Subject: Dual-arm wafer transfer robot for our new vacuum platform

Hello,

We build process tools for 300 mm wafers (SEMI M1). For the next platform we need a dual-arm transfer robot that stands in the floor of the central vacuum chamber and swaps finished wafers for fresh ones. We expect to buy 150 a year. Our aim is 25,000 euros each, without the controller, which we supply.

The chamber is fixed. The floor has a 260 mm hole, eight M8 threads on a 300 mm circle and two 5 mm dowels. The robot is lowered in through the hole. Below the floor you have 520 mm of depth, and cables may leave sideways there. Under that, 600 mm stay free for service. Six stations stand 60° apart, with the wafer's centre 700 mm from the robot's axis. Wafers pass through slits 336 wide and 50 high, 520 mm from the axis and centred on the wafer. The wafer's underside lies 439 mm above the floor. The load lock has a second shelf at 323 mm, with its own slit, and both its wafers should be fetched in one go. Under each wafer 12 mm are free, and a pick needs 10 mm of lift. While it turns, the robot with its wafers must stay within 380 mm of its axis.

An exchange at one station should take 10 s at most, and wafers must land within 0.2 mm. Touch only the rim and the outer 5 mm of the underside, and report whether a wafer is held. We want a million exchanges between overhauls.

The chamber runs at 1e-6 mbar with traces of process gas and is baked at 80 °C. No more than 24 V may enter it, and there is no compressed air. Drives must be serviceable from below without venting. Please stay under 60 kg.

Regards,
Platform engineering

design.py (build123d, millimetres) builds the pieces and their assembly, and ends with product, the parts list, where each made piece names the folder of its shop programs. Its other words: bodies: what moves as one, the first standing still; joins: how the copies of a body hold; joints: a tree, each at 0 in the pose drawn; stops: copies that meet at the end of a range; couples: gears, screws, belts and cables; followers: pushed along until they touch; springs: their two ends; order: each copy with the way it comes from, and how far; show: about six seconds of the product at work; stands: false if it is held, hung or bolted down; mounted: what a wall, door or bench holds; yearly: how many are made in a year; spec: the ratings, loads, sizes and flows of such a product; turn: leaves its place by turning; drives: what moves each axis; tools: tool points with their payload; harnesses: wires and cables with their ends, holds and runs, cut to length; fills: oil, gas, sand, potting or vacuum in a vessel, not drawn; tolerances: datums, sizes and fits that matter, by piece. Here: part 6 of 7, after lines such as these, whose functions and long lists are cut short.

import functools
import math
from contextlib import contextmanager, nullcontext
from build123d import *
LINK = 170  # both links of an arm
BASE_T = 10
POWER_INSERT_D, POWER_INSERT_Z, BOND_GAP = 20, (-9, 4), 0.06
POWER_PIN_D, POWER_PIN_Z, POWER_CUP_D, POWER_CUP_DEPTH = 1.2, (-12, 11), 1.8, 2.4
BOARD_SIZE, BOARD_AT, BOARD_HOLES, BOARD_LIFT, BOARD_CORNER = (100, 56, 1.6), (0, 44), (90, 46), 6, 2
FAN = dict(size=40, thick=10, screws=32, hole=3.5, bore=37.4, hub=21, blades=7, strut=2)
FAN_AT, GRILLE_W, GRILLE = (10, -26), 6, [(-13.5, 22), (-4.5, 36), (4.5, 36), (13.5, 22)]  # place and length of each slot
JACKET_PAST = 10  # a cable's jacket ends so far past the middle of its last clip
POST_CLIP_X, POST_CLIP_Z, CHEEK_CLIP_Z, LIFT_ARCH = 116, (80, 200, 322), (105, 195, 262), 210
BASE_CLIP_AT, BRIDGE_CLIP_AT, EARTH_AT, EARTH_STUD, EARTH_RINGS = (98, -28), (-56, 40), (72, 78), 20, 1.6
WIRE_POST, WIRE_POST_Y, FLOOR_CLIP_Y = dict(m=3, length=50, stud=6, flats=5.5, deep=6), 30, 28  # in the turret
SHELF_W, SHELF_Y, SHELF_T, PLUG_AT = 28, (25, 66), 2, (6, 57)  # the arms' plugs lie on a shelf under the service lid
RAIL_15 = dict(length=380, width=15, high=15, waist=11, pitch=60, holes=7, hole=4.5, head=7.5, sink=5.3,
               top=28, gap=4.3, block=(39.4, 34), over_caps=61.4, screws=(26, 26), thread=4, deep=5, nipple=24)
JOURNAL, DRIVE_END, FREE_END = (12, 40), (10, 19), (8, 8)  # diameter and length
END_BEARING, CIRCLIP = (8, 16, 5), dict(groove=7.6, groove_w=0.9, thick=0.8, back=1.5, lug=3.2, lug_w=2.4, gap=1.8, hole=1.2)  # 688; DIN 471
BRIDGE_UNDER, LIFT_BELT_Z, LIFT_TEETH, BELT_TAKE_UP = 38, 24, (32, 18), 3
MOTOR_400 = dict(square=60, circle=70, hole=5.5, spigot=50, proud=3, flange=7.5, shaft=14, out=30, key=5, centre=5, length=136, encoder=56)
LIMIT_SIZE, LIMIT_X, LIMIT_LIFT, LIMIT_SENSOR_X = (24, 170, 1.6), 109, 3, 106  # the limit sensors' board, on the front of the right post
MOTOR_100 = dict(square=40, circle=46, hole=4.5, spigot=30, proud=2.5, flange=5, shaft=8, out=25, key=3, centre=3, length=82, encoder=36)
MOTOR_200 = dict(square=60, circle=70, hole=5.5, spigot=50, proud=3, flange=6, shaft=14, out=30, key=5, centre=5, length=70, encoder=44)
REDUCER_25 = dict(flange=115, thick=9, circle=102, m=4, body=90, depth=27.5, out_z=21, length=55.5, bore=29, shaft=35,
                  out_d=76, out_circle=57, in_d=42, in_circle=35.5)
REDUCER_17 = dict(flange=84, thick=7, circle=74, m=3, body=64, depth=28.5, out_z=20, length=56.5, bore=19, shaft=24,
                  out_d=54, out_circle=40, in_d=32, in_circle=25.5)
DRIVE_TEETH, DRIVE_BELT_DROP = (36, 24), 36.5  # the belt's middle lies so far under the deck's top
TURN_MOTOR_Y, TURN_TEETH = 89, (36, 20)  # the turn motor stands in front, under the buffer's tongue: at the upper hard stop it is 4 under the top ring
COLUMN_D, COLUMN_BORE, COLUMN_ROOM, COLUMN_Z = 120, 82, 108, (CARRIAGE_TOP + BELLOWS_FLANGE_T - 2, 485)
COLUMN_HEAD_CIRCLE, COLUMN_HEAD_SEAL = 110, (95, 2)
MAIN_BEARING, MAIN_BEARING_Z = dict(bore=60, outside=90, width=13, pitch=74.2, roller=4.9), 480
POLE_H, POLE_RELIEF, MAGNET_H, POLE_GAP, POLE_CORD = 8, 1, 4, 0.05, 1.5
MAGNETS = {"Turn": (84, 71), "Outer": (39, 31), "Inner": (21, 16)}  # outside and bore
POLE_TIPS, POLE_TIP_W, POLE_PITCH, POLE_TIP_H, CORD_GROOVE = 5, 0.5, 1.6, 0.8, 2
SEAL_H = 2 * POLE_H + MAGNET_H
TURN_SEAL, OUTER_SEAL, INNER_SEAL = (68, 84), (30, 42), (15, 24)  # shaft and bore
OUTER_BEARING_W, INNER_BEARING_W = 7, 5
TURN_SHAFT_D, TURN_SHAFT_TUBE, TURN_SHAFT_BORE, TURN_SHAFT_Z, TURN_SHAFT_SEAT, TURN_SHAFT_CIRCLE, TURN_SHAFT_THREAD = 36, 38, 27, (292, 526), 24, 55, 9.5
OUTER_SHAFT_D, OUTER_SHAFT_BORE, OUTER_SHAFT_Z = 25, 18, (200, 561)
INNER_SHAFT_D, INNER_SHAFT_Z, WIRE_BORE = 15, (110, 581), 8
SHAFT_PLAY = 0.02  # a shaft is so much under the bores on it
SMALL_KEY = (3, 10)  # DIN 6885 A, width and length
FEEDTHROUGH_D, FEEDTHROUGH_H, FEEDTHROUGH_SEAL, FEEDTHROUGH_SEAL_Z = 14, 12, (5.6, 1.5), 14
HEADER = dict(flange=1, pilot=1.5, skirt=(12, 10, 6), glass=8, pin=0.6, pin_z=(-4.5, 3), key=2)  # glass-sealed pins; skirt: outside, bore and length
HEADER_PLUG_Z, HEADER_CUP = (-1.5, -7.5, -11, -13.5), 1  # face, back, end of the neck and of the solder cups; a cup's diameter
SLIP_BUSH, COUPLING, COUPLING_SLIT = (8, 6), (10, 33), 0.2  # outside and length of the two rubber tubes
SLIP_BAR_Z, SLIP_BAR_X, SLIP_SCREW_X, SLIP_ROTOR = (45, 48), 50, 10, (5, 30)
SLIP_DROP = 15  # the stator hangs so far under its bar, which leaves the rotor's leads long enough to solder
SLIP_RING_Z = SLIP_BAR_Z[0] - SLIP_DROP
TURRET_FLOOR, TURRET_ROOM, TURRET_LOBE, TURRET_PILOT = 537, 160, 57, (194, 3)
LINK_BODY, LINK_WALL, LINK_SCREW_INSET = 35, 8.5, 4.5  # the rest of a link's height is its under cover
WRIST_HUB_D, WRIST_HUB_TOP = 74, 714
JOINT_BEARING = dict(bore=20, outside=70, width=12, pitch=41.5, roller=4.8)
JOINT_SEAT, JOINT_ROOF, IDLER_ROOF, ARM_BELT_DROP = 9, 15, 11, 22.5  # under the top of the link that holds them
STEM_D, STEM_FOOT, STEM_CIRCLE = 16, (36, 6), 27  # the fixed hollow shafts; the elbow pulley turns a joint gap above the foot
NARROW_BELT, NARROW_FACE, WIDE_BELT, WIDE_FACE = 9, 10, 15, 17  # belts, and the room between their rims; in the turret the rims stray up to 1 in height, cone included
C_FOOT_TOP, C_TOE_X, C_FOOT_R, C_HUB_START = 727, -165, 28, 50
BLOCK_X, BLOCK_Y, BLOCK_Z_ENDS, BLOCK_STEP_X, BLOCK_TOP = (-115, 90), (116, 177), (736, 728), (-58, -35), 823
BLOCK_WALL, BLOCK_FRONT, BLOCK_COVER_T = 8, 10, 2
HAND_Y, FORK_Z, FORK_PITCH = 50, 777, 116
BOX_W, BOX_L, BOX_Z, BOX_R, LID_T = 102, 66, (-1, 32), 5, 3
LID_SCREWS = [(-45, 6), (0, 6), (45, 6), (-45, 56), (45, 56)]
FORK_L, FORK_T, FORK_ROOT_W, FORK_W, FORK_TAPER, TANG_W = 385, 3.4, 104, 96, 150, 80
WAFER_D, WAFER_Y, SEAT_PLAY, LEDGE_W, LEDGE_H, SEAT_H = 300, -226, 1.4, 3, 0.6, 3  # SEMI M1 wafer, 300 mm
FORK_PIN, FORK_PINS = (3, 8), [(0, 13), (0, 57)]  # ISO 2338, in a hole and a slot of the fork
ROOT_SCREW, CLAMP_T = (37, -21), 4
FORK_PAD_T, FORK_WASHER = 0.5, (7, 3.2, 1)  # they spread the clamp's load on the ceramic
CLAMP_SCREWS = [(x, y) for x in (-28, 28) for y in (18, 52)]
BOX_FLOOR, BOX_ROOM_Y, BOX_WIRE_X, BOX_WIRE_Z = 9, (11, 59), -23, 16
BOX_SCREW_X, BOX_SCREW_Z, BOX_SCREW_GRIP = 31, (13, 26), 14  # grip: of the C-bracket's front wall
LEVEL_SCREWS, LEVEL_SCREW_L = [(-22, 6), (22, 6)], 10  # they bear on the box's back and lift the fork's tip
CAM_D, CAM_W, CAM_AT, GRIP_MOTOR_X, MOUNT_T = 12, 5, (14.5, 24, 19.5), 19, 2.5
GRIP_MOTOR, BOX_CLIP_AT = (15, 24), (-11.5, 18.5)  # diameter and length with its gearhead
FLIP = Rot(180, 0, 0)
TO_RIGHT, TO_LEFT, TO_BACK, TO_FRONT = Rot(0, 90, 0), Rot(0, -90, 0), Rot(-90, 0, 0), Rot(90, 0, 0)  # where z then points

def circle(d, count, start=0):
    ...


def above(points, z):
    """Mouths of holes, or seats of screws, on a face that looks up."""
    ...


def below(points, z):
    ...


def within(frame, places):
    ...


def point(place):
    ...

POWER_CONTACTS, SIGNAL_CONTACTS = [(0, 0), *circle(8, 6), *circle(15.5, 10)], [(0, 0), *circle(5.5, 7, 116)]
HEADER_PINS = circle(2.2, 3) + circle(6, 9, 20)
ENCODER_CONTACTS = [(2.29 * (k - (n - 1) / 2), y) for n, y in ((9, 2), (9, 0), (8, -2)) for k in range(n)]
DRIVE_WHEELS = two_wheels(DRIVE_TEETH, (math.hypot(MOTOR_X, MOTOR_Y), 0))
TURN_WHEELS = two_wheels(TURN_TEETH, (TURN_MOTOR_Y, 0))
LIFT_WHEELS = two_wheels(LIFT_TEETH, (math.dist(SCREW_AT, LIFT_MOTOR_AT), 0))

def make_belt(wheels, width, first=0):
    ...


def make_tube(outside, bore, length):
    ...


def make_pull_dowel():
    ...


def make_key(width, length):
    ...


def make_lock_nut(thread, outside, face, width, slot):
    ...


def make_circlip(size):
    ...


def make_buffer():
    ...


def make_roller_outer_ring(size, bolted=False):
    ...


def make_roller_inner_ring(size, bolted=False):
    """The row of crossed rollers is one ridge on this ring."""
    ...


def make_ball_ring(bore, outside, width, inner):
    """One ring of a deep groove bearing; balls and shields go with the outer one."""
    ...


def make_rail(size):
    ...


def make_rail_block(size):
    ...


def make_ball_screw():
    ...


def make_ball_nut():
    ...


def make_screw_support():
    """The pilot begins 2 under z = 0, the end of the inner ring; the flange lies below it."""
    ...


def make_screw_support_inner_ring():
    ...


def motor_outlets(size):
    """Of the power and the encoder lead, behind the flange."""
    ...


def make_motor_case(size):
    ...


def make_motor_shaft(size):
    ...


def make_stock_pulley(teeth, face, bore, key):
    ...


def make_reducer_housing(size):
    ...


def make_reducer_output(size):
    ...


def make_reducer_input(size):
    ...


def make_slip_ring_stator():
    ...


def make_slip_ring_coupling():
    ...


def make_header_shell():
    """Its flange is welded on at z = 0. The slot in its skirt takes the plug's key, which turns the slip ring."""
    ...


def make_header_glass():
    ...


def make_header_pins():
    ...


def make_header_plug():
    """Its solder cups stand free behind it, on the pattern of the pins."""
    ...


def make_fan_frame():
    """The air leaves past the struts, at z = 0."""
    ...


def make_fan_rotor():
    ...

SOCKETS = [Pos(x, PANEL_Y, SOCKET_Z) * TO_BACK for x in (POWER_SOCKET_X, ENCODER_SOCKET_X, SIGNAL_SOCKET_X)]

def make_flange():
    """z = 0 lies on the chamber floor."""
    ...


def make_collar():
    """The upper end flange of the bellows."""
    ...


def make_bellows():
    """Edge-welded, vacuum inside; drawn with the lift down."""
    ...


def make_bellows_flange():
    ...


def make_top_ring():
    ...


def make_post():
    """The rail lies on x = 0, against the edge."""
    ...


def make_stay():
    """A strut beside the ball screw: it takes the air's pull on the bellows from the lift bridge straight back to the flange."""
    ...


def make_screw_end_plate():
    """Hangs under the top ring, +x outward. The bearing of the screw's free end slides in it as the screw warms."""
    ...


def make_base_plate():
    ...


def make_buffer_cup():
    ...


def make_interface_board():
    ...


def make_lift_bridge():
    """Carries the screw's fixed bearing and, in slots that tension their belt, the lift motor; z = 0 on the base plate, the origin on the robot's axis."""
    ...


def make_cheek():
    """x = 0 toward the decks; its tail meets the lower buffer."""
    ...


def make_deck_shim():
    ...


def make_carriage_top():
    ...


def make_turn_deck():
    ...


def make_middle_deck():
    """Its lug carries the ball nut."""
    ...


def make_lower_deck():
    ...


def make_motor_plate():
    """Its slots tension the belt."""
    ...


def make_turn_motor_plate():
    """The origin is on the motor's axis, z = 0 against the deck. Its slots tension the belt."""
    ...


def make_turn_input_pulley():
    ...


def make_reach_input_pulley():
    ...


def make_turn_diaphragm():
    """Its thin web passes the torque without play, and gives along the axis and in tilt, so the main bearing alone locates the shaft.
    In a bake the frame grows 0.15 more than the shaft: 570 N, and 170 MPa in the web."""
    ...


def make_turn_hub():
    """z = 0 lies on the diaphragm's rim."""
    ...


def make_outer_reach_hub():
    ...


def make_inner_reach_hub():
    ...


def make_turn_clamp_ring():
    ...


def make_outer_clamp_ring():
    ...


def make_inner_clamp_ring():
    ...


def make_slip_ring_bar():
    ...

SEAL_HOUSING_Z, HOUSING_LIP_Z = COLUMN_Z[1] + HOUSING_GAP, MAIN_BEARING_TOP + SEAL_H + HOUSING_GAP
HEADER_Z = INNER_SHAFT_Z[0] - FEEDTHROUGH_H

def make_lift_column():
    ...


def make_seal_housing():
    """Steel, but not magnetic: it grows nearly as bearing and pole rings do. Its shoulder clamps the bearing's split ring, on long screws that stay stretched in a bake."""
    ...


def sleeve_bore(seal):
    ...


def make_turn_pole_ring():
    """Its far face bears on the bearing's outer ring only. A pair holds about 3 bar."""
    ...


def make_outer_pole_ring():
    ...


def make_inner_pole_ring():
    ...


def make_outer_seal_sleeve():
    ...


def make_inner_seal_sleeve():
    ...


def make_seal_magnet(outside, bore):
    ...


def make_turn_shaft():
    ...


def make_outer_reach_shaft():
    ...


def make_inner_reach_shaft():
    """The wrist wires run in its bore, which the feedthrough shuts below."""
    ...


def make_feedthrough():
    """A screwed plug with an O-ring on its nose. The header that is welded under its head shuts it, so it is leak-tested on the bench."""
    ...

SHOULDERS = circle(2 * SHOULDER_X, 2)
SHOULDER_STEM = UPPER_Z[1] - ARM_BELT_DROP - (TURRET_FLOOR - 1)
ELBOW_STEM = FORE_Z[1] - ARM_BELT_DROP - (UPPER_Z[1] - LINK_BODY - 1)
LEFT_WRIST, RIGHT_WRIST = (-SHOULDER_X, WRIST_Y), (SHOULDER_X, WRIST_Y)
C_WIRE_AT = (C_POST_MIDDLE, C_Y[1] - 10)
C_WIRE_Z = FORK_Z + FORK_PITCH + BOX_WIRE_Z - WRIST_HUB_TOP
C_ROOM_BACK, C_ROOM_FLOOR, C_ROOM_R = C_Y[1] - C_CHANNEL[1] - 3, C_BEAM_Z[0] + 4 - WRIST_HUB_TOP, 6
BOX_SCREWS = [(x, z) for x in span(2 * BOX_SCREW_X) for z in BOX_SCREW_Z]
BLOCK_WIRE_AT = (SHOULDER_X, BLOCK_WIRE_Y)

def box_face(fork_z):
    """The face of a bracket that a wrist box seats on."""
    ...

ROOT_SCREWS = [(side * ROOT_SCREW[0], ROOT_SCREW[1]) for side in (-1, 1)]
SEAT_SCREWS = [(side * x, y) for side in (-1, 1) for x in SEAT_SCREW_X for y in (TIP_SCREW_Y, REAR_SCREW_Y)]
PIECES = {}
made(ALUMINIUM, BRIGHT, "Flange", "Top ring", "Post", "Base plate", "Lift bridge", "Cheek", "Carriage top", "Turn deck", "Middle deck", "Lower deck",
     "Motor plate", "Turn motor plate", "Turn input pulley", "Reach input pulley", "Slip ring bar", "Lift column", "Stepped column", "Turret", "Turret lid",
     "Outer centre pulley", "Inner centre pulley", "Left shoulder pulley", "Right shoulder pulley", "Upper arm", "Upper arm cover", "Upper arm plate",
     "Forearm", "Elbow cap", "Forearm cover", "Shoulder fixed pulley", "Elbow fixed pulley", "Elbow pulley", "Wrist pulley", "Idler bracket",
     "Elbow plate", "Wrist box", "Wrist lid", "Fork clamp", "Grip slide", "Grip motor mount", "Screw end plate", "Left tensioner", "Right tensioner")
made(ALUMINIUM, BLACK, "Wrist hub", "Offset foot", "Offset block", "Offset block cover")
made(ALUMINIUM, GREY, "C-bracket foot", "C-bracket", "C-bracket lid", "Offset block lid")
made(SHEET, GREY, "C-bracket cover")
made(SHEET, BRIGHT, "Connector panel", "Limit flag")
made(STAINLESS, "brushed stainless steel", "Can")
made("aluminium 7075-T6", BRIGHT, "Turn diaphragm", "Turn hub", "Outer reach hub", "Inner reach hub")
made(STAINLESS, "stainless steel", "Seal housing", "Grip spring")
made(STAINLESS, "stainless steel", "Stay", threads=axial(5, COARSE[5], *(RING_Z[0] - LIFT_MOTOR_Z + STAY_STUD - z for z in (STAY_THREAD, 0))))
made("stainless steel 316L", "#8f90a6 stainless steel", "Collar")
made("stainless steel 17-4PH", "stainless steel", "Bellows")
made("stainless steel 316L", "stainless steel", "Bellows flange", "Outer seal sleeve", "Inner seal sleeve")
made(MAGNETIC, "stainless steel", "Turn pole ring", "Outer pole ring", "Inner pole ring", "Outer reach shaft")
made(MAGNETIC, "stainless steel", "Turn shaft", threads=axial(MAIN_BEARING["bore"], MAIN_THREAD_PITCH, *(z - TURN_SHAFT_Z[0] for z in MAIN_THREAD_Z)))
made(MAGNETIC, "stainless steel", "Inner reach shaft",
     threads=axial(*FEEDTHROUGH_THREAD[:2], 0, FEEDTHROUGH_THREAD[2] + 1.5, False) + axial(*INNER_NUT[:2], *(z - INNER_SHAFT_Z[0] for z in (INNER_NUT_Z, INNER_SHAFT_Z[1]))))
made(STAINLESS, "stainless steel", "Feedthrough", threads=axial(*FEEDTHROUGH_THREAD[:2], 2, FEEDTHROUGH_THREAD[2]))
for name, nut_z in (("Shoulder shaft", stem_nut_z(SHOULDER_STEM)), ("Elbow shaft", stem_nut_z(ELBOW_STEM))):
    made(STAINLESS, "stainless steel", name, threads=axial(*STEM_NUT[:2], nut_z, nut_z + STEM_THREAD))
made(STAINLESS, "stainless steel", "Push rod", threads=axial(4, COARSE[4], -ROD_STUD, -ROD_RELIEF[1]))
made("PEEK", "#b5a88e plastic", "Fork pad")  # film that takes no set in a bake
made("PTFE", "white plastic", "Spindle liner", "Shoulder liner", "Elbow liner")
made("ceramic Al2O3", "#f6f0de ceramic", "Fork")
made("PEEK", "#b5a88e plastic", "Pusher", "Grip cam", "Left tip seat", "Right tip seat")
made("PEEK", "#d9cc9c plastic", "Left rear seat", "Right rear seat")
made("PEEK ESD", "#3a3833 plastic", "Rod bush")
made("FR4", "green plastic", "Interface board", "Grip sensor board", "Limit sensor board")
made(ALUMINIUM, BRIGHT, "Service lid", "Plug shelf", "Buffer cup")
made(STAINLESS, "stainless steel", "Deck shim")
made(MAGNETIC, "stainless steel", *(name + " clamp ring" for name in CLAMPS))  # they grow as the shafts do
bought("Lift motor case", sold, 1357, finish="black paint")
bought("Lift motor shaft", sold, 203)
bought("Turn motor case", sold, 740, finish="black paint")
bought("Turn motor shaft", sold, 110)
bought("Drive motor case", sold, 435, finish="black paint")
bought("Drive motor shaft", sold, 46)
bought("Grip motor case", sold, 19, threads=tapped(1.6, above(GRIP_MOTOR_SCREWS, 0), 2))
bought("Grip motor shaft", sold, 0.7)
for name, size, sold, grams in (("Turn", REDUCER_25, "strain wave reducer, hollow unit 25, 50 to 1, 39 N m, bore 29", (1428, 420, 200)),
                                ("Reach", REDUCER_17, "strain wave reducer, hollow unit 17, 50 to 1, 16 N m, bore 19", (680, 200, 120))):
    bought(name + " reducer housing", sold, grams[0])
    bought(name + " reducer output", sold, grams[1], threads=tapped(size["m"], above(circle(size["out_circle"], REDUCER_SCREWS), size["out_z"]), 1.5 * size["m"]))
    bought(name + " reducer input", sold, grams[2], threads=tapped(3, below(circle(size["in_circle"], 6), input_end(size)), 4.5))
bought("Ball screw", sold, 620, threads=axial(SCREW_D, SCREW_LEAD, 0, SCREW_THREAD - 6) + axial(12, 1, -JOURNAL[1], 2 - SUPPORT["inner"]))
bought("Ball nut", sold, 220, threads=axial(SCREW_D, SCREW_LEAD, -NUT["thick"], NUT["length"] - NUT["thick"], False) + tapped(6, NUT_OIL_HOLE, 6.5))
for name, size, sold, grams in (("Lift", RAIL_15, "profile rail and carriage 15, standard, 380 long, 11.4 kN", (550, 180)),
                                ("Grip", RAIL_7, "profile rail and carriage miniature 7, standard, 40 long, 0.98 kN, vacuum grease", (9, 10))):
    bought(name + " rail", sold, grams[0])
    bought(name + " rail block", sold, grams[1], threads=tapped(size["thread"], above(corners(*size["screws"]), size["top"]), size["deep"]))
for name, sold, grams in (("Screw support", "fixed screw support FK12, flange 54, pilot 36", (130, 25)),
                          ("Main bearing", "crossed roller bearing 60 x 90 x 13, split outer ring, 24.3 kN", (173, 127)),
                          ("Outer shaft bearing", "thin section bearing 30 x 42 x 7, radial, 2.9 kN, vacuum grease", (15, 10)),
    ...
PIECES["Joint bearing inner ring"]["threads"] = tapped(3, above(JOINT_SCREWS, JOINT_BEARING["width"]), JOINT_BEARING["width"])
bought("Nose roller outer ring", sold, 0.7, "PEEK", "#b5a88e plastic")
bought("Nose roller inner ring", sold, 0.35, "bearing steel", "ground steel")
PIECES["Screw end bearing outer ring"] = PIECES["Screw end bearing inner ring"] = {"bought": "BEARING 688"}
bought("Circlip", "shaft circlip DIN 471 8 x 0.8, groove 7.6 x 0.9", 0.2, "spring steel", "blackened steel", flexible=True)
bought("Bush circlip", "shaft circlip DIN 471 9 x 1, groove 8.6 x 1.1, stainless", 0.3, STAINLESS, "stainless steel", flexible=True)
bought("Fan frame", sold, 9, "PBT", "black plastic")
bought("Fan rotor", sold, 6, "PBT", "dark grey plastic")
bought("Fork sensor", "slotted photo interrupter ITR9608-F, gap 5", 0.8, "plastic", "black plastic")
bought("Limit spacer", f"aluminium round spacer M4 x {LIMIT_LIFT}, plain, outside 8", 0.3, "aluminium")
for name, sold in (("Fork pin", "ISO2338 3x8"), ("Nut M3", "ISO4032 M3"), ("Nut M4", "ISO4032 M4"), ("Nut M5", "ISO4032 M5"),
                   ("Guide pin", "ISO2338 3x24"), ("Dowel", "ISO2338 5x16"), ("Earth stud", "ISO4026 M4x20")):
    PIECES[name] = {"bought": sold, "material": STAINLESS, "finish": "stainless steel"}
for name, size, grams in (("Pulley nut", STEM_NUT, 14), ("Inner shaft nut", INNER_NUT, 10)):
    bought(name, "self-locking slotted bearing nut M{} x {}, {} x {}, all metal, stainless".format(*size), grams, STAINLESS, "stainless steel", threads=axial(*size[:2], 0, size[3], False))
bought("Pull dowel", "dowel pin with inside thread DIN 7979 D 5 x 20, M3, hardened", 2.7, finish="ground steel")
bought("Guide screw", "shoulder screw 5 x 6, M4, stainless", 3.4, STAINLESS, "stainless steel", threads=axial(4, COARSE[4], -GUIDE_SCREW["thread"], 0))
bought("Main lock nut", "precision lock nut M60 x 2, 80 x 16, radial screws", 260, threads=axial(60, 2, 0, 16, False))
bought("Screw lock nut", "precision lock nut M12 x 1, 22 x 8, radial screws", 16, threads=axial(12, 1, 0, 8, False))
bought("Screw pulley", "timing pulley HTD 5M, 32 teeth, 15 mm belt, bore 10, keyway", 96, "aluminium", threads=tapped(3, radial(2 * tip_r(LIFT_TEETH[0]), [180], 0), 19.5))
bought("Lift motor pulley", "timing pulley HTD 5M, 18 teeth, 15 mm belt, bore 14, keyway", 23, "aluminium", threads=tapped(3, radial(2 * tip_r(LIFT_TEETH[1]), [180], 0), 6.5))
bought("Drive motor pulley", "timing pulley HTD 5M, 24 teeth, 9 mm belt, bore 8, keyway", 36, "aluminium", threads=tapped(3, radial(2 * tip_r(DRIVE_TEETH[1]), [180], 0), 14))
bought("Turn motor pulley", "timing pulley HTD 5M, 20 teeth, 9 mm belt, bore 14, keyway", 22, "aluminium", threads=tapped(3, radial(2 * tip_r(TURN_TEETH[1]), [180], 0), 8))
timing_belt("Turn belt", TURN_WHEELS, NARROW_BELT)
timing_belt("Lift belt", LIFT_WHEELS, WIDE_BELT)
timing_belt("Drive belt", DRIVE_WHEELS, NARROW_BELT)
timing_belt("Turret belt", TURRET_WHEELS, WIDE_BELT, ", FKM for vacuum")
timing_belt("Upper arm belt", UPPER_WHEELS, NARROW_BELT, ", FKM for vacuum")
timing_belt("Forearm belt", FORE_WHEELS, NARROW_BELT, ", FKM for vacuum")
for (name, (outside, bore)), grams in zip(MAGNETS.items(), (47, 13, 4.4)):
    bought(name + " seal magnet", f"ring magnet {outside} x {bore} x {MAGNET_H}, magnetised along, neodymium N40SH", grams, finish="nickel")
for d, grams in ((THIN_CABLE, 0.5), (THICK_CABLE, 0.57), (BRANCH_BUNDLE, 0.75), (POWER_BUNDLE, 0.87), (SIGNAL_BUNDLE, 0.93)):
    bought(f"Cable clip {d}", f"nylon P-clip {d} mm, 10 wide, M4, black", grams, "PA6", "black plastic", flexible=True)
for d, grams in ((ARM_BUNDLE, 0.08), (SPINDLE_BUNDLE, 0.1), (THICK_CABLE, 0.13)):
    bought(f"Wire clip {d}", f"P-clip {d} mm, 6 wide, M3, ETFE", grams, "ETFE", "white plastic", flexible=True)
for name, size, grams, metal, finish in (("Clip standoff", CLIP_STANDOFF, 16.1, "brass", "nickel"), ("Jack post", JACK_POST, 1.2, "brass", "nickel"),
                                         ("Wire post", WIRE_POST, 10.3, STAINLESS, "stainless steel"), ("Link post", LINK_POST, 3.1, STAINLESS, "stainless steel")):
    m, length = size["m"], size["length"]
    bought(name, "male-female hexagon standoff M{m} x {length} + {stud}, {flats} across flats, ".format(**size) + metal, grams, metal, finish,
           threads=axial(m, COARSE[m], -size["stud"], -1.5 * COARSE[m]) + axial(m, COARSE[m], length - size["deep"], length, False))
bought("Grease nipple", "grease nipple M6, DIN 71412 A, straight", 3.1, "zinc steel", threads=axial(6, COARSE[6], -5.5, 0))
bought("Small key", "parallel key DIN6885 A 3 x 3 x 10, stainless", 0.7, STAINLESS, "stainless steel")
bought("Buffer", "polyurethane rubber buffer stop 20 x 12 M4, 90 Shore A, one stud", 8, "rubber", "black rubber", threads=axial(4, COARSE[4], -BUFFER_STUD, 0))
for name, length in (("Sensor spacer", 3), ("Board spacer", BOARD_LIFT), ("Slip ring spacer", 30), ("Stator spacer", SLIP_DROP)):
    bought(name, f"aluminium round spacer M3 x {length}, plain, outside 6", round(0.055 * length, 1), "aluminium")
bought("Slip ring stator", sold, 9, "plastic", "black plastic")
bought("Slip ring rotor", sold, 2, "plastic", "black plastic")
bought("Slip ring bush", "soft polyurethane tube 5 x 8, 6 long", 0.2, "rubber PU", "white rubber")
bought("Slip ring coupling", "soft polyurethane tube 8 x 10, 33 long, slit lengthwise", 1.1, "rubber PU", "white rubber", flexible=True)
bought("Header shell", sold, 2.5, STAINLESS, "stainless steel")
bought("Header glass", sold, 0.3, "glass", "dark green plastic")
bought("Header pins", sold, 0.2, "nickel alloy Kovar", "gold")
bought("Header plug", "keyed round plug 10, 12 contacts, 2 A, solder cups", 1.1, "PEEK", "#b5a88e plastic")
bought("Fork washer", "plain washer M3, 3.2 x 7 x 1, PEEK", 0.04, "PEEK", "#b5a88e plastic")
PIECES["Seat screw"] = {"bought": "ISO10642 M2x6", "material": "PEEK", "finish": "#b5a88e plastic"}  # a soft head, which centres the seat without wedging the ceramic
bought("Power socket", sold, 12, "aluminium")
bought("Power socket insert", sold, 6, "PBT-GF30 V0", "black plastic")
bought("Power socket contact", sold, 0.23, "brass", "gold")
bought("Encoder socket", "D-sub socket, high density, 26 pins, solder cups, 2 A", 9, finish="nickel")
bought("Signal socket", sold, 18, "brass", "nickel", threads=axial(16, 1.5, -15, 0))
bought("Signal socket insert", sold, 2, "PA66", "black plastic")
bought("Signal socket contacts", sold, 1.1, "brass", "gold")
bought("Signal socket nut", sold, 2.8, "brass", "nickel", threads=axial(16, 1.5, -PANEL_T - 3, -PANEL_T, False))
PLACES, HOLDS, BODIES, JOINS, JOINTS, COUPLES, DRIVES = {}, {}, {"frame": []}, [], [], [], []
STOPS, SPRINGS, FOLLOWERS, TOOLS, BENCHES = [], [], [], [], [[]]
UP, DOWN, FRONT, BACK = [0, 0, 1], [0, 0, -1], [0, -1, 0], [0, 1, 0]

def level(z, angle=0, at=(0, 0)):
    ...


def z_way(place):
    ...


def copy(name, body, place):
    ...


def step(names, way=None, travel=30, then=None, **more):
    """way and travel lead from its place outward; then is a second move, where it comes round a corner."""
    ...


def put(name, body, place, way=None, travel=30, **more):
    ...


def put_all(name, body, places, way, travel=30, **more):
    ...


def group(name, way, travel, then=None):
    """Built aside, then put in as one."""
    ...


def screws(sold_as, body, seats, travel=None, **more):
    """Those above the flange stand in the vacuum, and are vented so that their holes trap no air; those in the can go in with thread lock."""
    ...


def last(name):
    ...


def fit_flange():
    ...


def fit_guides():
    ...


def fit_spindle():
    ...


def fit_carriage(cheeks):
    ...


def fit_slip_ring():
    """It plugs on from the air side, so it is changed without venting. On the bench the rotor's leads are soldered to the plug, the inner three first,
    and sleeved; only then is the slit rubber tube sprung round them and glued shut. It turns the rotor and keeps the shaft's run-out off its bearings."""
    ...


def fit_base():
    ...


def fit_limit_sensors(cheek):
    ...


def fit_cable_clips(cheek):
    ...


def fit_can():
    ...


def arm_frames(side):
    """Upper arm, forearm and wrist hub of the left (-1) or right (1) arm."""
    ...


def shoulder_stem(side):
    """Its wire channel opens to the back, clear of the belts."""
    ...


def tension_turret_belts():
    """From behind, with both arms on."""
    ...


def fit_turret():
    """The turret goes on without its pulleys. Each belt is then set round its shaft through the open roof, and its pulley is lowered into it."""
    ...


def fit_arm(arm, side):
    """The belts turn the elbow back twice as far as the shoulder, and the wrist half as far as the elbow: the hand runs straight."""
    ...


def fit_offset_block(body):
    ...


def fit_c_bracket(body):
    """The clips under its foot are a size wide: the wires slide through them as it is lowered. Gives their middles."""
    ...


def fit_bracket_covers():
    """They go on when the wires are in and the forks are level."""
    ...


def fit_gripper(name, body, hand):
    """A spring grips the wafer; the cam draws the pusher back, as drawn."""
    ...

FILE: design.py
def fit_hand(name, body, z, wall):
    hand, face = Pos(0, HAND_Y, z), level(WRIST_HUB_TOP) * box_face(z)
    box = put("Wrist box", body, hand, FRONT)
    JOINS.extend([pin, box, "press"] for pin in put_all("Fork pin", body, within(hand, above(FORK_PINS, FORK_PAD_T)), DOWN, 10))
    screws(f"ISO4762 M4x{wall + 6}", body, within(face, below(BOX_SCREWS, -wall)), travel=70)
    screws(f"ISO4026 M4x{LEVEL_SCREW_L}", body, within(face, below(LEVEL_SCREWS, -LEVEL_SCREW_L)), travel=70)
    fit_gripper(name, body, hand)
    put("Wrist lid", body, hand * Pos(0, 0, BOX_Z[1]), UP)
    screws("ISO4762 M3x8", body, within(hand, above(LID_SCREWS, BOX_Z[1] + LID_T)))
    wafer = hand * Pos(0, WAFER_Y, FORK_T)
    with group(name + " fork", DOWN, 15):
        fork = put("Fork", body, hand)
        step([copy(seat + " seat", body, wafer) for seat in ("Left tip", "Right tip", "Left rear", "Right rear")], UP)
        put_all("Seat screw", body, within(hand, below(SEAT_SCREWS, 0)), DOWN, 8)
        put("Fork pad", body, hand, DOWN)
        put("Fork clamp", body, hand, DOWN)
        put_all("Fork washer", body, within(hand, above(ROOT_SCREWS, FORK_T)), UP)
        screws("ISO7380 M3x8", body, within(hand, above(ROOT_SCREWS, FORK_T + FORK_WASHER[2])))
    screws("ISO10642 M4x12", body, within(hand, below(CLAMP_SCREWS, -CLAMP_T)))
    TOOLS.append({"on": fork, "at": point(wafer), "payload_kg": 1.2})


# ======== Wiring

ENCODERS, HANDS, SIGNAL_NETS = ("TURN", "LEFT", "RIGHT", "LIFT"), ("lower", "upper"), ("+24V", "GND", "RS485_A", "RS485_B")
WRIST_WIRES = (("+12V", "red", 0.2), ("GND", "black", 0.2), ("OPEN", "white", 0.001), ("EMPTY", "yellow", 0.001), ("STEP", "orange", 0.001), ("WAKE", "blue", 0.001))
COIL_WIRES, COIL_AMPS = (("A1", "red"), ("A2", "blue"), ("B2", "green"), ("B1", "black")), 0.15
LIMIT_CORES = (("+5V", "brown", 0.02), ("GND", "blue", 0.02), ("LIFT_LOW", "black", 0.001), ("LIFT_HIGH", "white", 0.001))
FAN_WIRES = (("VIN", "red"), ("GND", "black"))
ENCODER_CORES = (("red", 0.15), ("black", 0.15), ("blue", 0.02), ("violet", 0.02), ("orange", 0.001), ("brown", 0.001))
PHASES = (("U", "red"), ("V", "white"), ("W", "black"))
DRIVE_MOTOR_CABLE, LIFT_MOTOR_CABLE = ("screened PTFE robot cable", 4.5, 0.25), ("screened PTFE cable", 5.5, 0.34)  # kind, diameter, mm2
MOTOR_AMPS = (1.6, 0.9, 0.9, 2.8)
# Each screen's drain wire is crimped in with its cable's earth or 0 V core at the panel's end, and is not listed as a wire
SLIP_LEADS = circle(0.9, 3) + circle(2.3, 9, 20)
LEFT, RIGHT = [-1, 0, 0], [1, 0, 0]
HARNESSES = []


def harness(name, after, ends, runs, wires=(), cables=(), **holds):
    stations = [station for run in runs for station in (run["via"] if isinstance(run, dict) else run) if isinstance(station, str)]
    holds |= {station: HOLDS[station] for station in stations if station in HOLDS}
    HARNESSES.append({"name": name, "after": after, "ends": ends, "holds": holds, "runs": runs, "wires": list(wires), "cables": list(cables)})


def covered(cover, *via):
    return {"via": list(via), "cover": cover}


def up_the_post(name):
    low, middle, high = POST_CLIP_Z
    return f"{name} post 1", middle - low, f"{name} post 2", high - middle, f"{name} post 3", LIFT_ARCH


def cups(on, face, contacts, by="solder"):
    """Single wires that leave a face at its contacts, numbered from 1."""
    return {"on": on, "by": by, "at": point(face), "out": z_way(face), "pins": {str(k + 1): point(face * Pos(*at)) for k, at in enumerate(contacts)}}


def motor_lead(name, k, size, outlet, way):
    """It leaves a motor's power (0) or encoder (1) outlet that way."""
    middle = PLACES[name][k] * Pos(0, 0.575 * size["square"], motor_outlets(size)[outlet])
    half, row = (0.1 * size["encoder"], BACK) if way[2] else ((0.075 if z_way(middle * TO_BACK) == way else 0.15) * size["square"], UP)
    return {"on": f"{name}-{k + 1}", "by": "lead", "at": point(Pos(half * Vector(way)) * middle), "out": way, "row": row, "pitch": 1.2}


def motor_leads(outlet, ways):
    motors = (("Turn motor case", 0, MOTOR_200), ("Drive motor case", 0, MOTOR_100), ("Drive motor case", 1, MOTOR_100), ("Lift motor case", 0, MOTOR_400))
    return {axis: motor_lead(*motor, outlet, way) for axis, motor, way in zip(ENCODERS, motors, ways)}


def jacket_end(hold, way):
    """Just past a clip on the carriage; the cable's cores go on from here."""
    return {"by": "strip", "body": "carriage", "at": point(Pos(*HOLDS[hold]["at"]) * Pos(JACKET_PAST * Vector(way))), "along": way}


def encoder_nets(axis):
    return [axis + "_5V", "ENC_0V", axis + "_DP", axis + "_DN", "ENC_BAT", "ENC_0V"]


def wrist_nets(hand):
    """As the interface board and as the hand's own board name them."""
    return [(net if net in ("+12V", "GND") else f"{hand.upper()}_{net}", net) for net, _, _ in WRIST_WIRES]


def wire_panel():
    board, panel = "Interface board-1", "@connector panel"
    nets = [(net, core) for axis in ENCODERS for net, core in zip(encoder_nets(axis)[:4], ENCODER_CORES)]
    harness("Encoder socket", panel, {"socket": cups("Encoder socket-1", SOCKETS[1] * Pos(0, 0, -8) * FLIP, ENCODER_CONTACTS[:len(nets)]), "board": {"board": board, "ref": "J2"}},
            [covered("twisted", "socket", 44, "board")], [[net, f"socket.{k + 1}", f"board.{k + 1}", f"AWG28 PTFE {colour}", amps] for k, (net, (colour, amps)) in enumerate(nets)])
    cores = zip(SIGNAL_NETS, ("brown", "blue", "green", "yellow"), (0.5, 0.5, 0.03, 0.03))
    harness("Signal socket", panel, {"socket": cups("Signal socket contacts-1", SOCKETS[2] * Pos(0, 0, -19) * FLIP, [(x, -y) for x, y in SIGNAL_CONTACTS[1:5]]),
                                     "board": {"board": board, "ref": "J1"}},
            [covered("twisted", "socket", 32, "board")], [[net, f"socket.{k + 1}", f"board.{k + 1}", f"AWG24 PTFE {colour}", amps] for k, (net, colour, amps) in enumerate(cores)])


def wire_motors(after):
    """A screened cable for each motor; those of the rotary motors arch from the right post to the carriage."""
    ends = {"socket": cups("Power socket insert-1", SOCKETS[0] * Pos(0, 0, POWER_PIN_Z[0]) * FLIP, POWER_CONTACTS[:16])}
    ends |= motor_leads(0, (RIGHT, RIGHT, RIGHT, DOWN))
    ends["split"] = {"by": "strip", "at": [58, 57, 30], "along": [0.8, -0.6, 0]}
    ends["upper jacket"], ends["lower jacket"] = jacket_end("power cheek 3", DOWN), jacket_end("power cheek 1", DOWN)
    for k, way in enumerate((LEFT, FRONT)):
        ends[f"earth {k + 1}"] = {"on": "Earth stud-1", "by": "ring M4", "at": [*EARTH_AT, BASE_T + 3.2 + k * EARTH_RINGS / 2], "out": way, "row": UP}
    wires, cables = [["PE", "socket.1", "earth 1.1", "AWG20 PTFE 600 V green-yellow"]], []
    for k, (axis, amps, far) in enumerate(zip(ENCODERS, MOTOR_AMPS, ("TURN", "upper jacket", "lower jacket", "LIFT"))):
        kind, d, mm2 = LIFT_MOTOR_CABLE if axis == "LIFT" else DRIVE_MOTOR_CABLE
        cores = [(f"{axis}_{phase}", f"socket.{3 * k + j + 2}", colour, amps) for j, (phase, colour) in enumerate(PHASES)]
        if axis == "LIFT":
            cores += [("PE", "socket.16", "green-yellow", 0), ("BRAKE_1", "socket.14", "orange", 0.3), ("BRAKE_2", "socket.15", "grey", 0.3)]
        else:
            cores += [("PE", "earth 2.1", "green-yellow", 0)]
        cables.append({"kind": f"{len(cores)}x{mm2} {kind} 600 V", "d": d, "from": "split", "to": far, "cores": []})
        for pin, (net, source, colour, load) in enumerate(cores, 1):
            core, number = f"{mm2} mm2 PTFE 600 V {colour}", 4 * k + pin
            cables[-1]["cores"].append([net, str(number), str(pin if far == axis else number), colour, load])
            wires.append([net, source, f"split.{number}", core, load])
            if far != axis:
                wires.append([net, f"{far}.{number}", f"{axis}.{pin}", core, load])
    runs = [covered("braid", "socket", 76, [30, 66, 42], "split"), ["split", 34, "earth 1"], ["split", 28, "earth 2"],
            ["split", 100, "lift motor", 150, [70, -74, 40], "LIFT"],
            covered("braid", "split", 83, *up_the_post("power"), [80, 64, 376], "power cheek 3"),
            ["power cheek 3", 98, [55, 99, 243], [51, 91, 224], [56, 70, 213], "inner cheek 1", 81, "inner cheek 2", 95, [64, -80, 250], "TURN"],
            ["power cheek 3", JACKET_PAST, "upper jacket", 109, [55, 101, 234], [28, 102, 211], "LEFT"],
            ["power cheek 3", 68, [63, 100, 230], "power cheek 2", 91, "power cheek 1", JACKET_PAST, "lower jacket", 62, "RIGHT"]]
    harness("Motors", after, ends, runs, wires, cables)


def wire_signals(after):
    """Three encoder cables and the wrists' cable arch from the left post to the carriage."""
    board, cables, ends = "Interface board-1", [], motor_leads(1, (RIGHT, RIGHT, LEFT, RIGHT))
    for k, axis in enumerate(ENCODERS):
        ends[f"J{k + 3}"] = {"board": board, "ref": f"J{k + 3}", "keyed": "a label on the cable names its axis"}
        cores = [[net, str(j + 1), str(j + 1), *core] for j, (net, core) in enumerate(zip(encoder_nets(axis), ENCODER_CORES))]
        cables.append({"kind": "6x0.08 screened robot cable", "d": 4.3, "from": f"J{k + 3}", "to": axis, "cores": cores})
    harness("Lift encoder", "@connector panel", {name: ends.pop(name) for name in ("J6", "LIFT")}, [["J6", 95, "lift bridge", 145, [68, -80, 125], "LIFT"]], cables=[cables.pop()])
    ends["J7"] = {"board": board, "ref": "J7", "fitted_in_place": True}
    ends["stator"] = cups("Slip ring stator-1", level(SLIP_RING_Z - 2) * FLIP, SLIP_LEADS, "lead")
    ends["board jacket"], ends["stator jacket"] = {"by": "strip", "at": [-58, 23, 38], "along": LEFT}, jacket_end("slip ring bar", RIGHT)
    leads = list(enumerate(((net, colour, amps) for hand in HANDS for (net, _), (_, colour, amps) in zip(wrist_nets(hand), WRIST_WIRES)), 1))
    cables.append({"kind": "12x0.05 screened robot cable", "d": 4.9, "from": "board jacket", "to": "stator jacket",
                   "cores": [[net, str(pin), str(pin), colour, amps] for pin, (net, colour, amps) in leads]})
    wires = [[net, f"{start}.{pin}", f"{end}.{pin}", f"AWG30 PTFE {colour}", amps]
             for start, end in (("J7", "board jacket"), ("stator jacket", "stator")) for pin, (net, colour, amps) in leads]
    runs = [[plug, length, "signal post 1"] for plug, length in (("J3", 100), ("J4", 95), ("J5", 90))] + [["J7", 37, "board jacket", 70, "signal post 1"]]
    runs += [covered("braid", *up_the_post("signal"), [-80, 64, 376], "signal cheek 3"),
             ["signal cheek 3", 134, [-42, 106, 230], [-6, 84, 236], "turn deck 1", 104, [52, 15, 242], "turn deck 2", 105, [62, -78, 265], "TURN"],
             ["signal cheek 3", 68, "signal cheek 2", 91, "signal cheek 1", 145, "slip ring bar", JACKET_PAST, "stator jacket", 45, [-17, 4, 24], "stator"],
             ["signal cheek 2", 74, [-50, 104, 158], "left plate", 45, "RIGHT"], ["left plate", 130, [18, 108, 188], "LEFT"]]
    harness("Signals", after, ends, runs, wires, cables)


def wire_frame(after):
    board = "Interface board-1"
    cores = [[net, str(k + 1), str(k + 1), colour, amps] for k, (net, colour, amps) in enumerate(LIMIT_CORES)]
    harness("Limit sensors", after, {"board": {"board": board, "ref": "J9"}, "sensors": {"board": "Limit sensor board-1", "ref": "J1"}},
            [["board", 120, [92, 10, 34], "limit post", 100, "sensors"]], cables=[{"kind": "4x0.08 screened cable", "d": 3.8, "from": "board", "to": "sensors", "cores": cores}])
    leads = {"on": "Fan frame-1", "by": "lead", "at": [FAN_AT[0], FAN_AT[1] + FAN["size"] / 2, BASE_T + FAN["strut"] / 2], "out": BACK, "row": RIGHT, "pitch": 1.2}
    harness("Fan", "@connector panel", {"board": {"board": board, "ref": "J10"}, "fan": leads}, [covered("twisted", "board", 52, "fan")],
            [[net, f"board.{k + 1}", f"fan.{k + 1}", f"AWG26 {colour}", 0.05] for k, (net, colour) in enumerate(FAN_WIRES)])


def inline_plug(side):
    return {"on": "Plug shelf-1", "by": "PicoBlade 6", "at": [side * PLUG_AT[0], PLUG_AT[1], TURRET_FLOOR + WIRE_POST["length"] + SHELF_T + 1.8], "row": RIGHT}


def wire_spindle():
    """No wire passes the vacuum wall: the slip ring's leads end in a plug under the header, and other wires, which twist in the inner shaft, begin on its pins."""
    leads = list(enumerate(((net, f"AWG30 PTFE {colour}", amps) for hand in HANDS for (net, _), (_, colour, amps) in zip(wrist_nets(hand), WRIST_WIRES))))
    ends = {"rotor": cups("Slip ring rotor-1", level(SLIP_RING_Z + 4 + SLIP_ROTOR[1]), SLIP_LEADS, "lead"),
            "plug": cups("Header plug-1", level(HEADER_Z + HEADER_PLUG_Z[3]) * FLIP, [(x, -y) for x, y in HEADER_PINS])}
    harness("Slip ring", "Header plug-1", ends, [["rotor", 21, "plug"]], [[net, f"rotor.{k + 1}", f"plug.{k + 1}", *wire] for k, (net, *wire) in leads])
    ends = {"header": cups("Header pins-1", level(HEADER_Z + HEADER["pin_z"][1]), HEADER_PINS)}
    nose = {"by": "glue", "on": "Feedthrough-1", "at": [0, 0, INNER_SHAFT_Z[0] + FEEDTHROUGH_SEAL_Z], "along": UP, "after": "Feedthrough-1"}  # epoxy keeps the twist off the solder joints
    runs = [covered("twisted", "header", 23, "nose", 507, [0, 0, INNER_SHAFT_Z[1] - 3], "wire post")]
    for hand, side in zip(HANDS, (1, -1)):
        ends[hand] = inline_plug(side) | {"out": FRONT, "fitted_in_place": True, "after": HOLDS["wire post"]["by"], "keyed": "each lies on its own arm's side"}
        runs.append(["wire post", 28, hand])
    harness("Spindle", "Header pins-1", ends, runs, [[net, f"header.{k + 1}", f"{HANDS[k // 6]}.{k % 6 + 1}", *wire] for k, (net, *wire) in leads], nose=nose)


def wire_arm(arm, side, hand, fork_z, wrist, through_bracket):
    """Along the axis of each joint, where the wires twist. They are laid in the open turret; each link is threaded over their free end, and clips them before it is shut."""
    upper, fore, _ = arm_frames(side)
    box, board = Pos(0, HAND_Y, fork_z), last("Grip sensor board")

    def up_a_stem(foot, belt_z):
        return [point(foot * Pos(x, 0, z)) for x, z in ((-STEM_FOOT[0] / 2, 2), (-WIRE_BORE / 2, 2.5), (0, 12), (0, belt_z / 2), (0, belt_z + 15))]

    ends = {"turret": inline_plug(side) | {"out": BACK, "mates": "Spindle." + hand}, "board": {"board": board, "ref": "J1", "fitted_in_place": True, "after": board}}
    foot, stem = shoulder_stem(side), upper * Pos(LINK, 0, -LINK_BODY - 1)
    run = ["turret", 110, [side * 30, 66, TURRET_FLOOR + 25], arm + " turret floor", 245, *up_a_stem(foot, SHOULDER_STEM), arm + " upper arm roof", 45, arm + " upper arm floor",
           180, *up_a_stem(stem, ELBOW_STEM), arm + " forearm roof", 75, arm + " forearm floor", wrist, *(point(fore * Pos(LINK, 0, z)) for z in (-22, 10)),
           *through_bracket, point(box * Pos(BOX_WIRE_X, BOX_L, BOX_WIRE_Z)), "board"]
    wires = [[outer if outer == inner else f"{outer}>{inner}", f"turret.{j + 1}", f"board.{j + 1}", f"AWG30 PTFE {colour}", amps]
             for j, ((outer, inner), (_, colour, amps)) in enumerate(zip(wrist_nets(hand), WRIST_WIRES))]
    harness(arm.title() + " arm", HOLDS[arm + " turret floor"]["by"], ends, [run], wires)
    outlet = box * Pos(GRIP_MOTOR_X + GRIP_MOTOR[1], *CAM_AT[1:])
    leads = {"on": last("Grip motor case"), "by": "lead", "at": point(outlet), "out": RIGHT, "row": UP, "pitch": 0.8}
    harness(hand.title() + " gear motor", f"@{hand} grip motor", {"board": {"board": board, "ref": "J2"}, "motor": leads}, [["board", 21, hand + " box floor", 75, "motor"]],
            [[net, f"board.{j + 1}", f"motor.{j + 1}", f"AWG30 PTFE {colour}", COIL_AMPS] for j, (net, colour) in enumerate(COIL_WIRES)])


fit_flange()
cheek_frames = fit_guides()
fit_spindle()
fit_carriage(cheek_frames)
fit_slip_ring()
fit_base()
fit_limit_sensors(cheek_frames[0])
fit_cable_clips(cheek_frames[0])
wire_panel()
wire_motors(last("Button screw M4x8"))
wire_signals(last("Button screw M4x8"))
wire_frame(last("Button screw M4x8"))
fit_turret()
wire_spindle()
fit_arm("left", -1)
fit_arm("right", 1)
tension_turret_belts()
foot_guides = fit_c_bracket("left hand")
fit_offset_block("right hand")
fit_hand("lower", "right hand", FORK_Z, BLOCK_FRONT)
wire_arm("right", 1, "lower", FORK_Z, 240, [[*RIGHT_WRIST, WRIST_HUB_TOP + 1], [*BLOCK_WIRE_AT, WRIST_HUB_TOP + 3], [*BLOCK_WIRE_AT, BLOCK_Z_ENDS[0]], "block wall 1", 46, "block wall 2", 56])
fit_hand("upper", "left hand", FORK_Z + FORK_PITCH, BOX_SCREW_GRIP)
wire_arm("left", -1, "upper", FORK_Z + FORK_PITCH, 280, [*foot_guides, [*C_WIRE_AT, C_FOOT_TOP], "channel 1", 106, "channel 2", 76, "channel 3",
                                                         96, "channel 4", 96, [BOX_WIRE_X, C_ROOM_BACK, C_WIRE_Z + WRIST_HUB_TOP]])
fit_bracket_covers()
fit_can()
PIECES["Vented cap screw M3x8"]["finish"] = "blackened steel"  # on the covers and lids


# ======== Sizes that are held closer than usual: the seals' gaps must stay open all round, and the links' lengths set the straight reach

def close_fit(d, z, size, at=(0, 0), position=0.02):
    return {"at": [at[0] + d / 2, at[1], z], "size": size, "position": position, "ra": 0.8}


def close_faces(zero, *faces):
    """Flat rings, each by a diameter on it and its height. They set the clamp on the main bearing and the squeeze of the O-ring beside it."""
    return [{"at": [d / 2, 0, round(z - zero, 2)], "place": 0.03} for d, z in faces]


TOLERANCES = {f"{name} pole ring": {"features": [close_fit(outside, POLE_H / 5, "h6"), close_fit(shaft + 2 * POLE_GAP, POLE_TIP_W / 2, "H7")]}
              for name, shaft, outside in (("Turn", TURN_SEAL[0], TURN_SEAL[1] - SHAFT_PLAY), ("Outer", OUTER_SEAL[0], sleeve_bore(OUTER_SEAL) - 2 * SHAFT_PLAY),
                                           ("Inner", INNER_SEAL[0], sleeve_bore(INNER_SEAL) - 2 * SHAFT_PLAY))}
for name, seal in (("Outer", OUTER_SEAL), ("Inner", INNER_SEAL)):
    TOLERANCES[name + " seal sleeve"] = {"features": [close_fit(seal[1] - SHAFT_PLAY, POLE_H / 2, "h6"), close_fit(sleeve_bore(seal), POLE_H / 2, "H7")]}
TOLERANCES["Seal housing"] = {"features": [close_fit(MAIN_BEARING["outside"], POLE_H / 2, "H6"), close_fit(TURN_SEAL[1], SEAL_H, "H6")]}
TOLERANCES["Lift column"] = {"features": [close_fit(MAIN_BEARING["outside"], MAIN_BEARING_Z + 2 - COLUMN_Z[0], "H7")]}
TOLERANCES["Seal housing"]["features"] += close_faces(SEAL_HOUSING_Z, (sum(COLUMN_HEAD_SEAL), SEAL_HOUSING_Z), (sum(TURN_SEAL) / 2, HOUSING_LIP_Z))
TOLERANCES["Lift column"]["features"] += close_faces(COLUMN_Z[0], (MAIN_BEARING["outside"] - 4, MAIN_BEARING_Z), (MAIN_BEARING["outside"] + 2, COLUMN_Z[1]))

for name, (z0, top), land, room in (("Turn shaft", TURN_SHAFT_Z, TURN_SEAL[0], OUTER_SEAL[1]), ("Outer reach shaft", OUTER_SHAFT_Z, OUTER_SEAL[0], INNER_SEAL[1])):
    TOLERANCES[name] = {"features": [close_fit(d, top - SEAL_H - z0, size, position=0.01) for d, size in ((land - SHAFT_PLAY, "h6"), (room, "H6"))]}
TOLERANCES["together"] = [["Cheek", deck] for deck in ("Carriage top", "Turn deck", "Middle deck", "Lower deck")]
for name, seats in (("Turret", SHOULDERS), ("Upper arm", [(LINK, 0)]), ("Forearm", [(LINK, 0)])):
    TOLERANCES[name] = {"features": [close_fit(JOINT_BEARING["outside"], -JOINT_SEAT / 2, "H7", at, 0.03) for at in seats]}


def copies(name, piece):
    return [place * piece for place in PLACES[name]]


if __name__ == "__main__":
    assembly = Compound(children=[
        *copies("Flange", make_flange()),  # Flange
        *copies("Collar", make_collar()),  # Collar
        *copies("Bellows", make_bellows()),  # Bellows
        *copies("Bellows flange", make_bellows_flange()),  # Bellows flange
        *copies("Buffer", make_buffer()),  # Buffer
        *copies("Buffer cup", make_buffer_cup()),  # Buffer cup
        *copies("Top ring", make_top_ring()),  # Top ring
        *copies("Post", make_post()),  # Post
        *copies("Stay", make_stay()),  # Stay
        *copies("Screw end plate", make_screw_end_plate()),  # Screw end plate
        *copies("Lift rail block", make_rail_block(RAIL_15)),  # Lift rail block
        *copies("Lift rail", make_rail(RAIL_15)),  # Lift rail
        *copies("Cheek", make_cheek()),  # Cheek
        *copies("Turn shaft", make_turn_shaft()),  # Turn shaft
        *copies("Main bearing outer ring", make_roller_outer_ring(MAIN_BEARING)),  # Main bearing outer ring
        *copies("Main bearing inner ring", make_roller_inner_ring(MAIN_BEARING)),  # Main bearing inner ring
        *copies("Main lock nut", make_lock_nut(60, 80, 73, 16, 7)),  # Main lock nut
        *copies("Lift column", make_lift_column()),  # Lift column
        *copies("Turn pole ring", make_turn_pole_ring()),  # Turn pole ring
        *copies("Turn seal magnet", make_seal_magnet(*MAGNETS["Turn"])),  # Turn seal magnet
        *copies("Seal housing", make_seal_housing()),  # Seal housing
        *copies("Outer reach shaft", make_outer_reach_shaft()),  # Outer reach shaft
        *copies("Outer shaft bearing outer ring", make_ball_ring(*OUTER_SEAL, OUTER_BEARING_W, inner=False)),  # Outer shaft bearing outer ring
        *copies("Outer shaft bearing inner ring", make_ball_ring(*OUTER_SEAL, OUTER_BEARING_W, inner=True)),  # Outer shaft bearing inner ring
        *copies("Outer seal sleeve", make_outer_seal_sleeve()),  # Outer seal sleeve
        *copies("Outer pole ring", make_outer_pole_ring()),  # Outer pole ring
        *copies("Outer seal magnet", make_seal_magnet(*MAGNETS["Outer"])),  # Outer seal magnet
        *copies("Inner reach shaft", make_inner_reach_shaft()),  # Inner reach shaft
        *copies("Inner shaft bearing outer ring", make_ball_ring(*INNER_SEAL, INNER_BEARING_W, inner=False)),  # Inner shaft bearing outer ring
        *copies("Inner shaft bearing inner ring", make_ball_ring(*INNER_SEAL, INNER_BEARING_W, inner=True)),  # Inner shaft bearing inner ring
        *copies("Inner seal sleeve", make_inner_seal_sleeve()),  # Inner seal sleeve
        *copies("Inner pole ring", make_inner_pole_ring()),  # Inner pole ring
        *copies("Inner seal magnet", make_seal_magnet(*MAGNETS["Inner"])),  # Inner seal magnet
        *copies("Carriage top", make_carriage_top()),  # Carriage top
        *copies("Deck shim", make_deck_shim()),  # Deck shim
        *copies("Pull dowel", make_pull_dowel()),  # Pull dowel
        *copies("Turn deck", make_turn_deck()),  # Turn deck
        *copies("Turn reducer housing", make_reducer_housing(REDUCER_25)),  # Turn reducer housing
        *copies("Turn reducer output", make_reducer_output(REDUCER_25)),  # Turn reducer output
        *copies("Turn reducer input", make_reducer_input(REDUCER_25)),  # Turn reducer input
        *copies("Turn diaphragm", make_turn_diaphragm()),  # Turn diaphragm
        *copies("Turn hub", make_turn_hub()),  # Turn hub
        *copies("Turn clamp ring", make_turn_clamp_ring()),  # Turn clamp ring
        *copies("Turn input pulley", make_turn_input_pulley()),  # Turn input pulley
        *copies("Turn motor plate", make_turn_motor_plate()),  # Turn motor plate
        *copies("Turn motor case", make_motor_case(MOTOR_200)),  # Turn motor case
        *copies("Turn motor shaft", make_motor_shaft(MOTOR_200)),  # Turn motor shaft
        *copies("Turn motor pulley", make_stock_pulley(TURN_TEETH[1], NARROW_FACE, MOTOR_200["shaft"], MOTOR_200["key"])),  # Turn motor pulley
        *copies("Turn belt", make_belt(TURN_WHEELS, NARROW_BELT)),  # Turn belt
        *copies("Motor plate", make_motor_plate()),  # Motor plate
        *copies("Drive motor case", make_motor_case(MOTOR_100)),  # Drive motor case
        *copies("Drive motor shaft", make_motor_shaft(MOTOR_100)),  # Drive motor shaft
        *copies("Drive motor pulley", make_stock_pulley(DRIVE_TEETH[1], NARROW_FACE, MOTOR_100["shaft"], MOTOR_100["key"])),  # Drive motor pulley
        *copies("Drive belt", make_belt(DRIVE_WHEELS, NARROW_BELT)),  # Drive belt
        *copies("Small key", make_key(*SMALL_KEY)),  # Small key
        *copies("Middle deck", make_middle_deck()),  # Middle deck
        *copies("Reach reducer housing", make_reducer_housing(REDUCER_17)),  # Reach reducer housing
        *copies("Reach reducer output", make_reducer_output(REDUCER_17)),  # Reach reducer output
        *copies("Reach reducer input", make_reducer_input(REDUCER_17)),  # Reach reducer input
        *copies("Outer reach hub", make_outer_reach_hub()),  # Outer reach hub
        *copies("Outer clamp ring", make_outer_clamp_ring()),  # Outer clamp ring
        *copies("Reach input pulley", make_reach_input_pulley()),  # Reach input pulley
        *copies("Lower deck", make_lower_deck()),  # Lower deck
        *copies("Inner reach hub", make_inner_reach_hub()),  # Inner reach hub
        *copies("Inner clamp ring", make_inner_clamp_ring()),  # Inner clamp ring
        *copies("Feedthrough", make_feedthrough()),  # Feedthrough
        *copies("Header shell", make_header_shell()),  # Header shell
        *copies("Header glass", make_header_glass()),  # Header glass
        *copies("Header pins", make_header_pins()),  # Header pins
        *copies("Header plug", make_header_plug()),  # Header plug
        *copies("Slip ring coupling", make_slip_ring_coupling()),  # Slip ring coupling
        *copies("Slip ring bush", make_tube(SLIP_BUSH[0], SLIP_ROTOR[0] + BOND_GAP, SLIP_BUSH[1])),  # Slip ring bush
        *copies("Stator spacer", make_tube(6, 3.2, SLIP_DROP)),  # Stator spacer
        *copies("Slip ring spacer", make_tube(6, 3.2, 30)),  # Slip ring spacer
        *copies("Slip ring bar", make_slip_ring_bar()),  # Slip ring bar
        *copies("Slip ring stator", make_slip_ring_stator()),  # Slip ring stator
        *copies("Slip ring rotor", make_tube(SLIP_ROTOR[0], 3, SLIP_ROTOR[1])),  # Slip ring rotor
        *copies("Base plate", make_base_plate()),  # Base plate
        *copies("Lift bridge", make_lift_bridge()),  # Lift bridge
        *copies("Screw support outer ring", make_screw_support()),  # Screw support outer ring
        *copies("Screw support inner ring", make_screw_support_inner_ring()),  # Screw support inner ring
        *copies("Ball screw", make_ball_screw()),  # Ball screw
        *copies("Ball nut", make_ball_nut()),  # Ball nut
        *copies("Screw end bearing outer ring", make_ball_ring(*END_BEARING, inner=False)),  # Screw end bearing outer ring
        *copies("Screw end bearing inner ring", make_ball_ring(*END_BEARING, inner=True)),  # Screw end bearing inner ring
        *copies("Circlip", make_circlip(CIRCLIP)),  # Circlip
        *copies("Screw lock nut", make_lock_nut(12, 22, 17, 8, 3)),  # Screw lock nut
        *copies("Screw pulley", make_stock_pulley(LIFT_TEETH[0], WIDE_BELT, DRIVE_END[0], SMALL_KEY[0])),  # Screw pulley
        *copies("Lift motor case", make_motor_case(MOTOR_400)),  # Lift motor case
        *copies("Lift motor shaft", make_motor_shaft(MOTOR_400)),  # Lift motor shaft
        *copies("Lift motor pulley", make_stock_pulley(LIFT_TEETH[1], WIDE_BELT, MOTOR_400["shaft"], MOTOR_400["key"])),  # Lift motor pulley
        *copies("Lift belt", make_belt(LIFT_WHEELS, WIDE_BELT)),  # Lift belt
        *copies("Board spacer", make_tube(6, 3.2, BOARD_LIFT)),  # Board spacer
        *copies("Interface board", make_interface_board()),  # Interface board
        *copies("Fan frame", make_fan_frame()),  # Fan frame
        *copies("Fan rotor", make_fan_rotor()),  # Fan rotor
        *copies("Limit spacer", make_tube(8, 4.3, LIMIT_LIFT)),  # Limit spacer
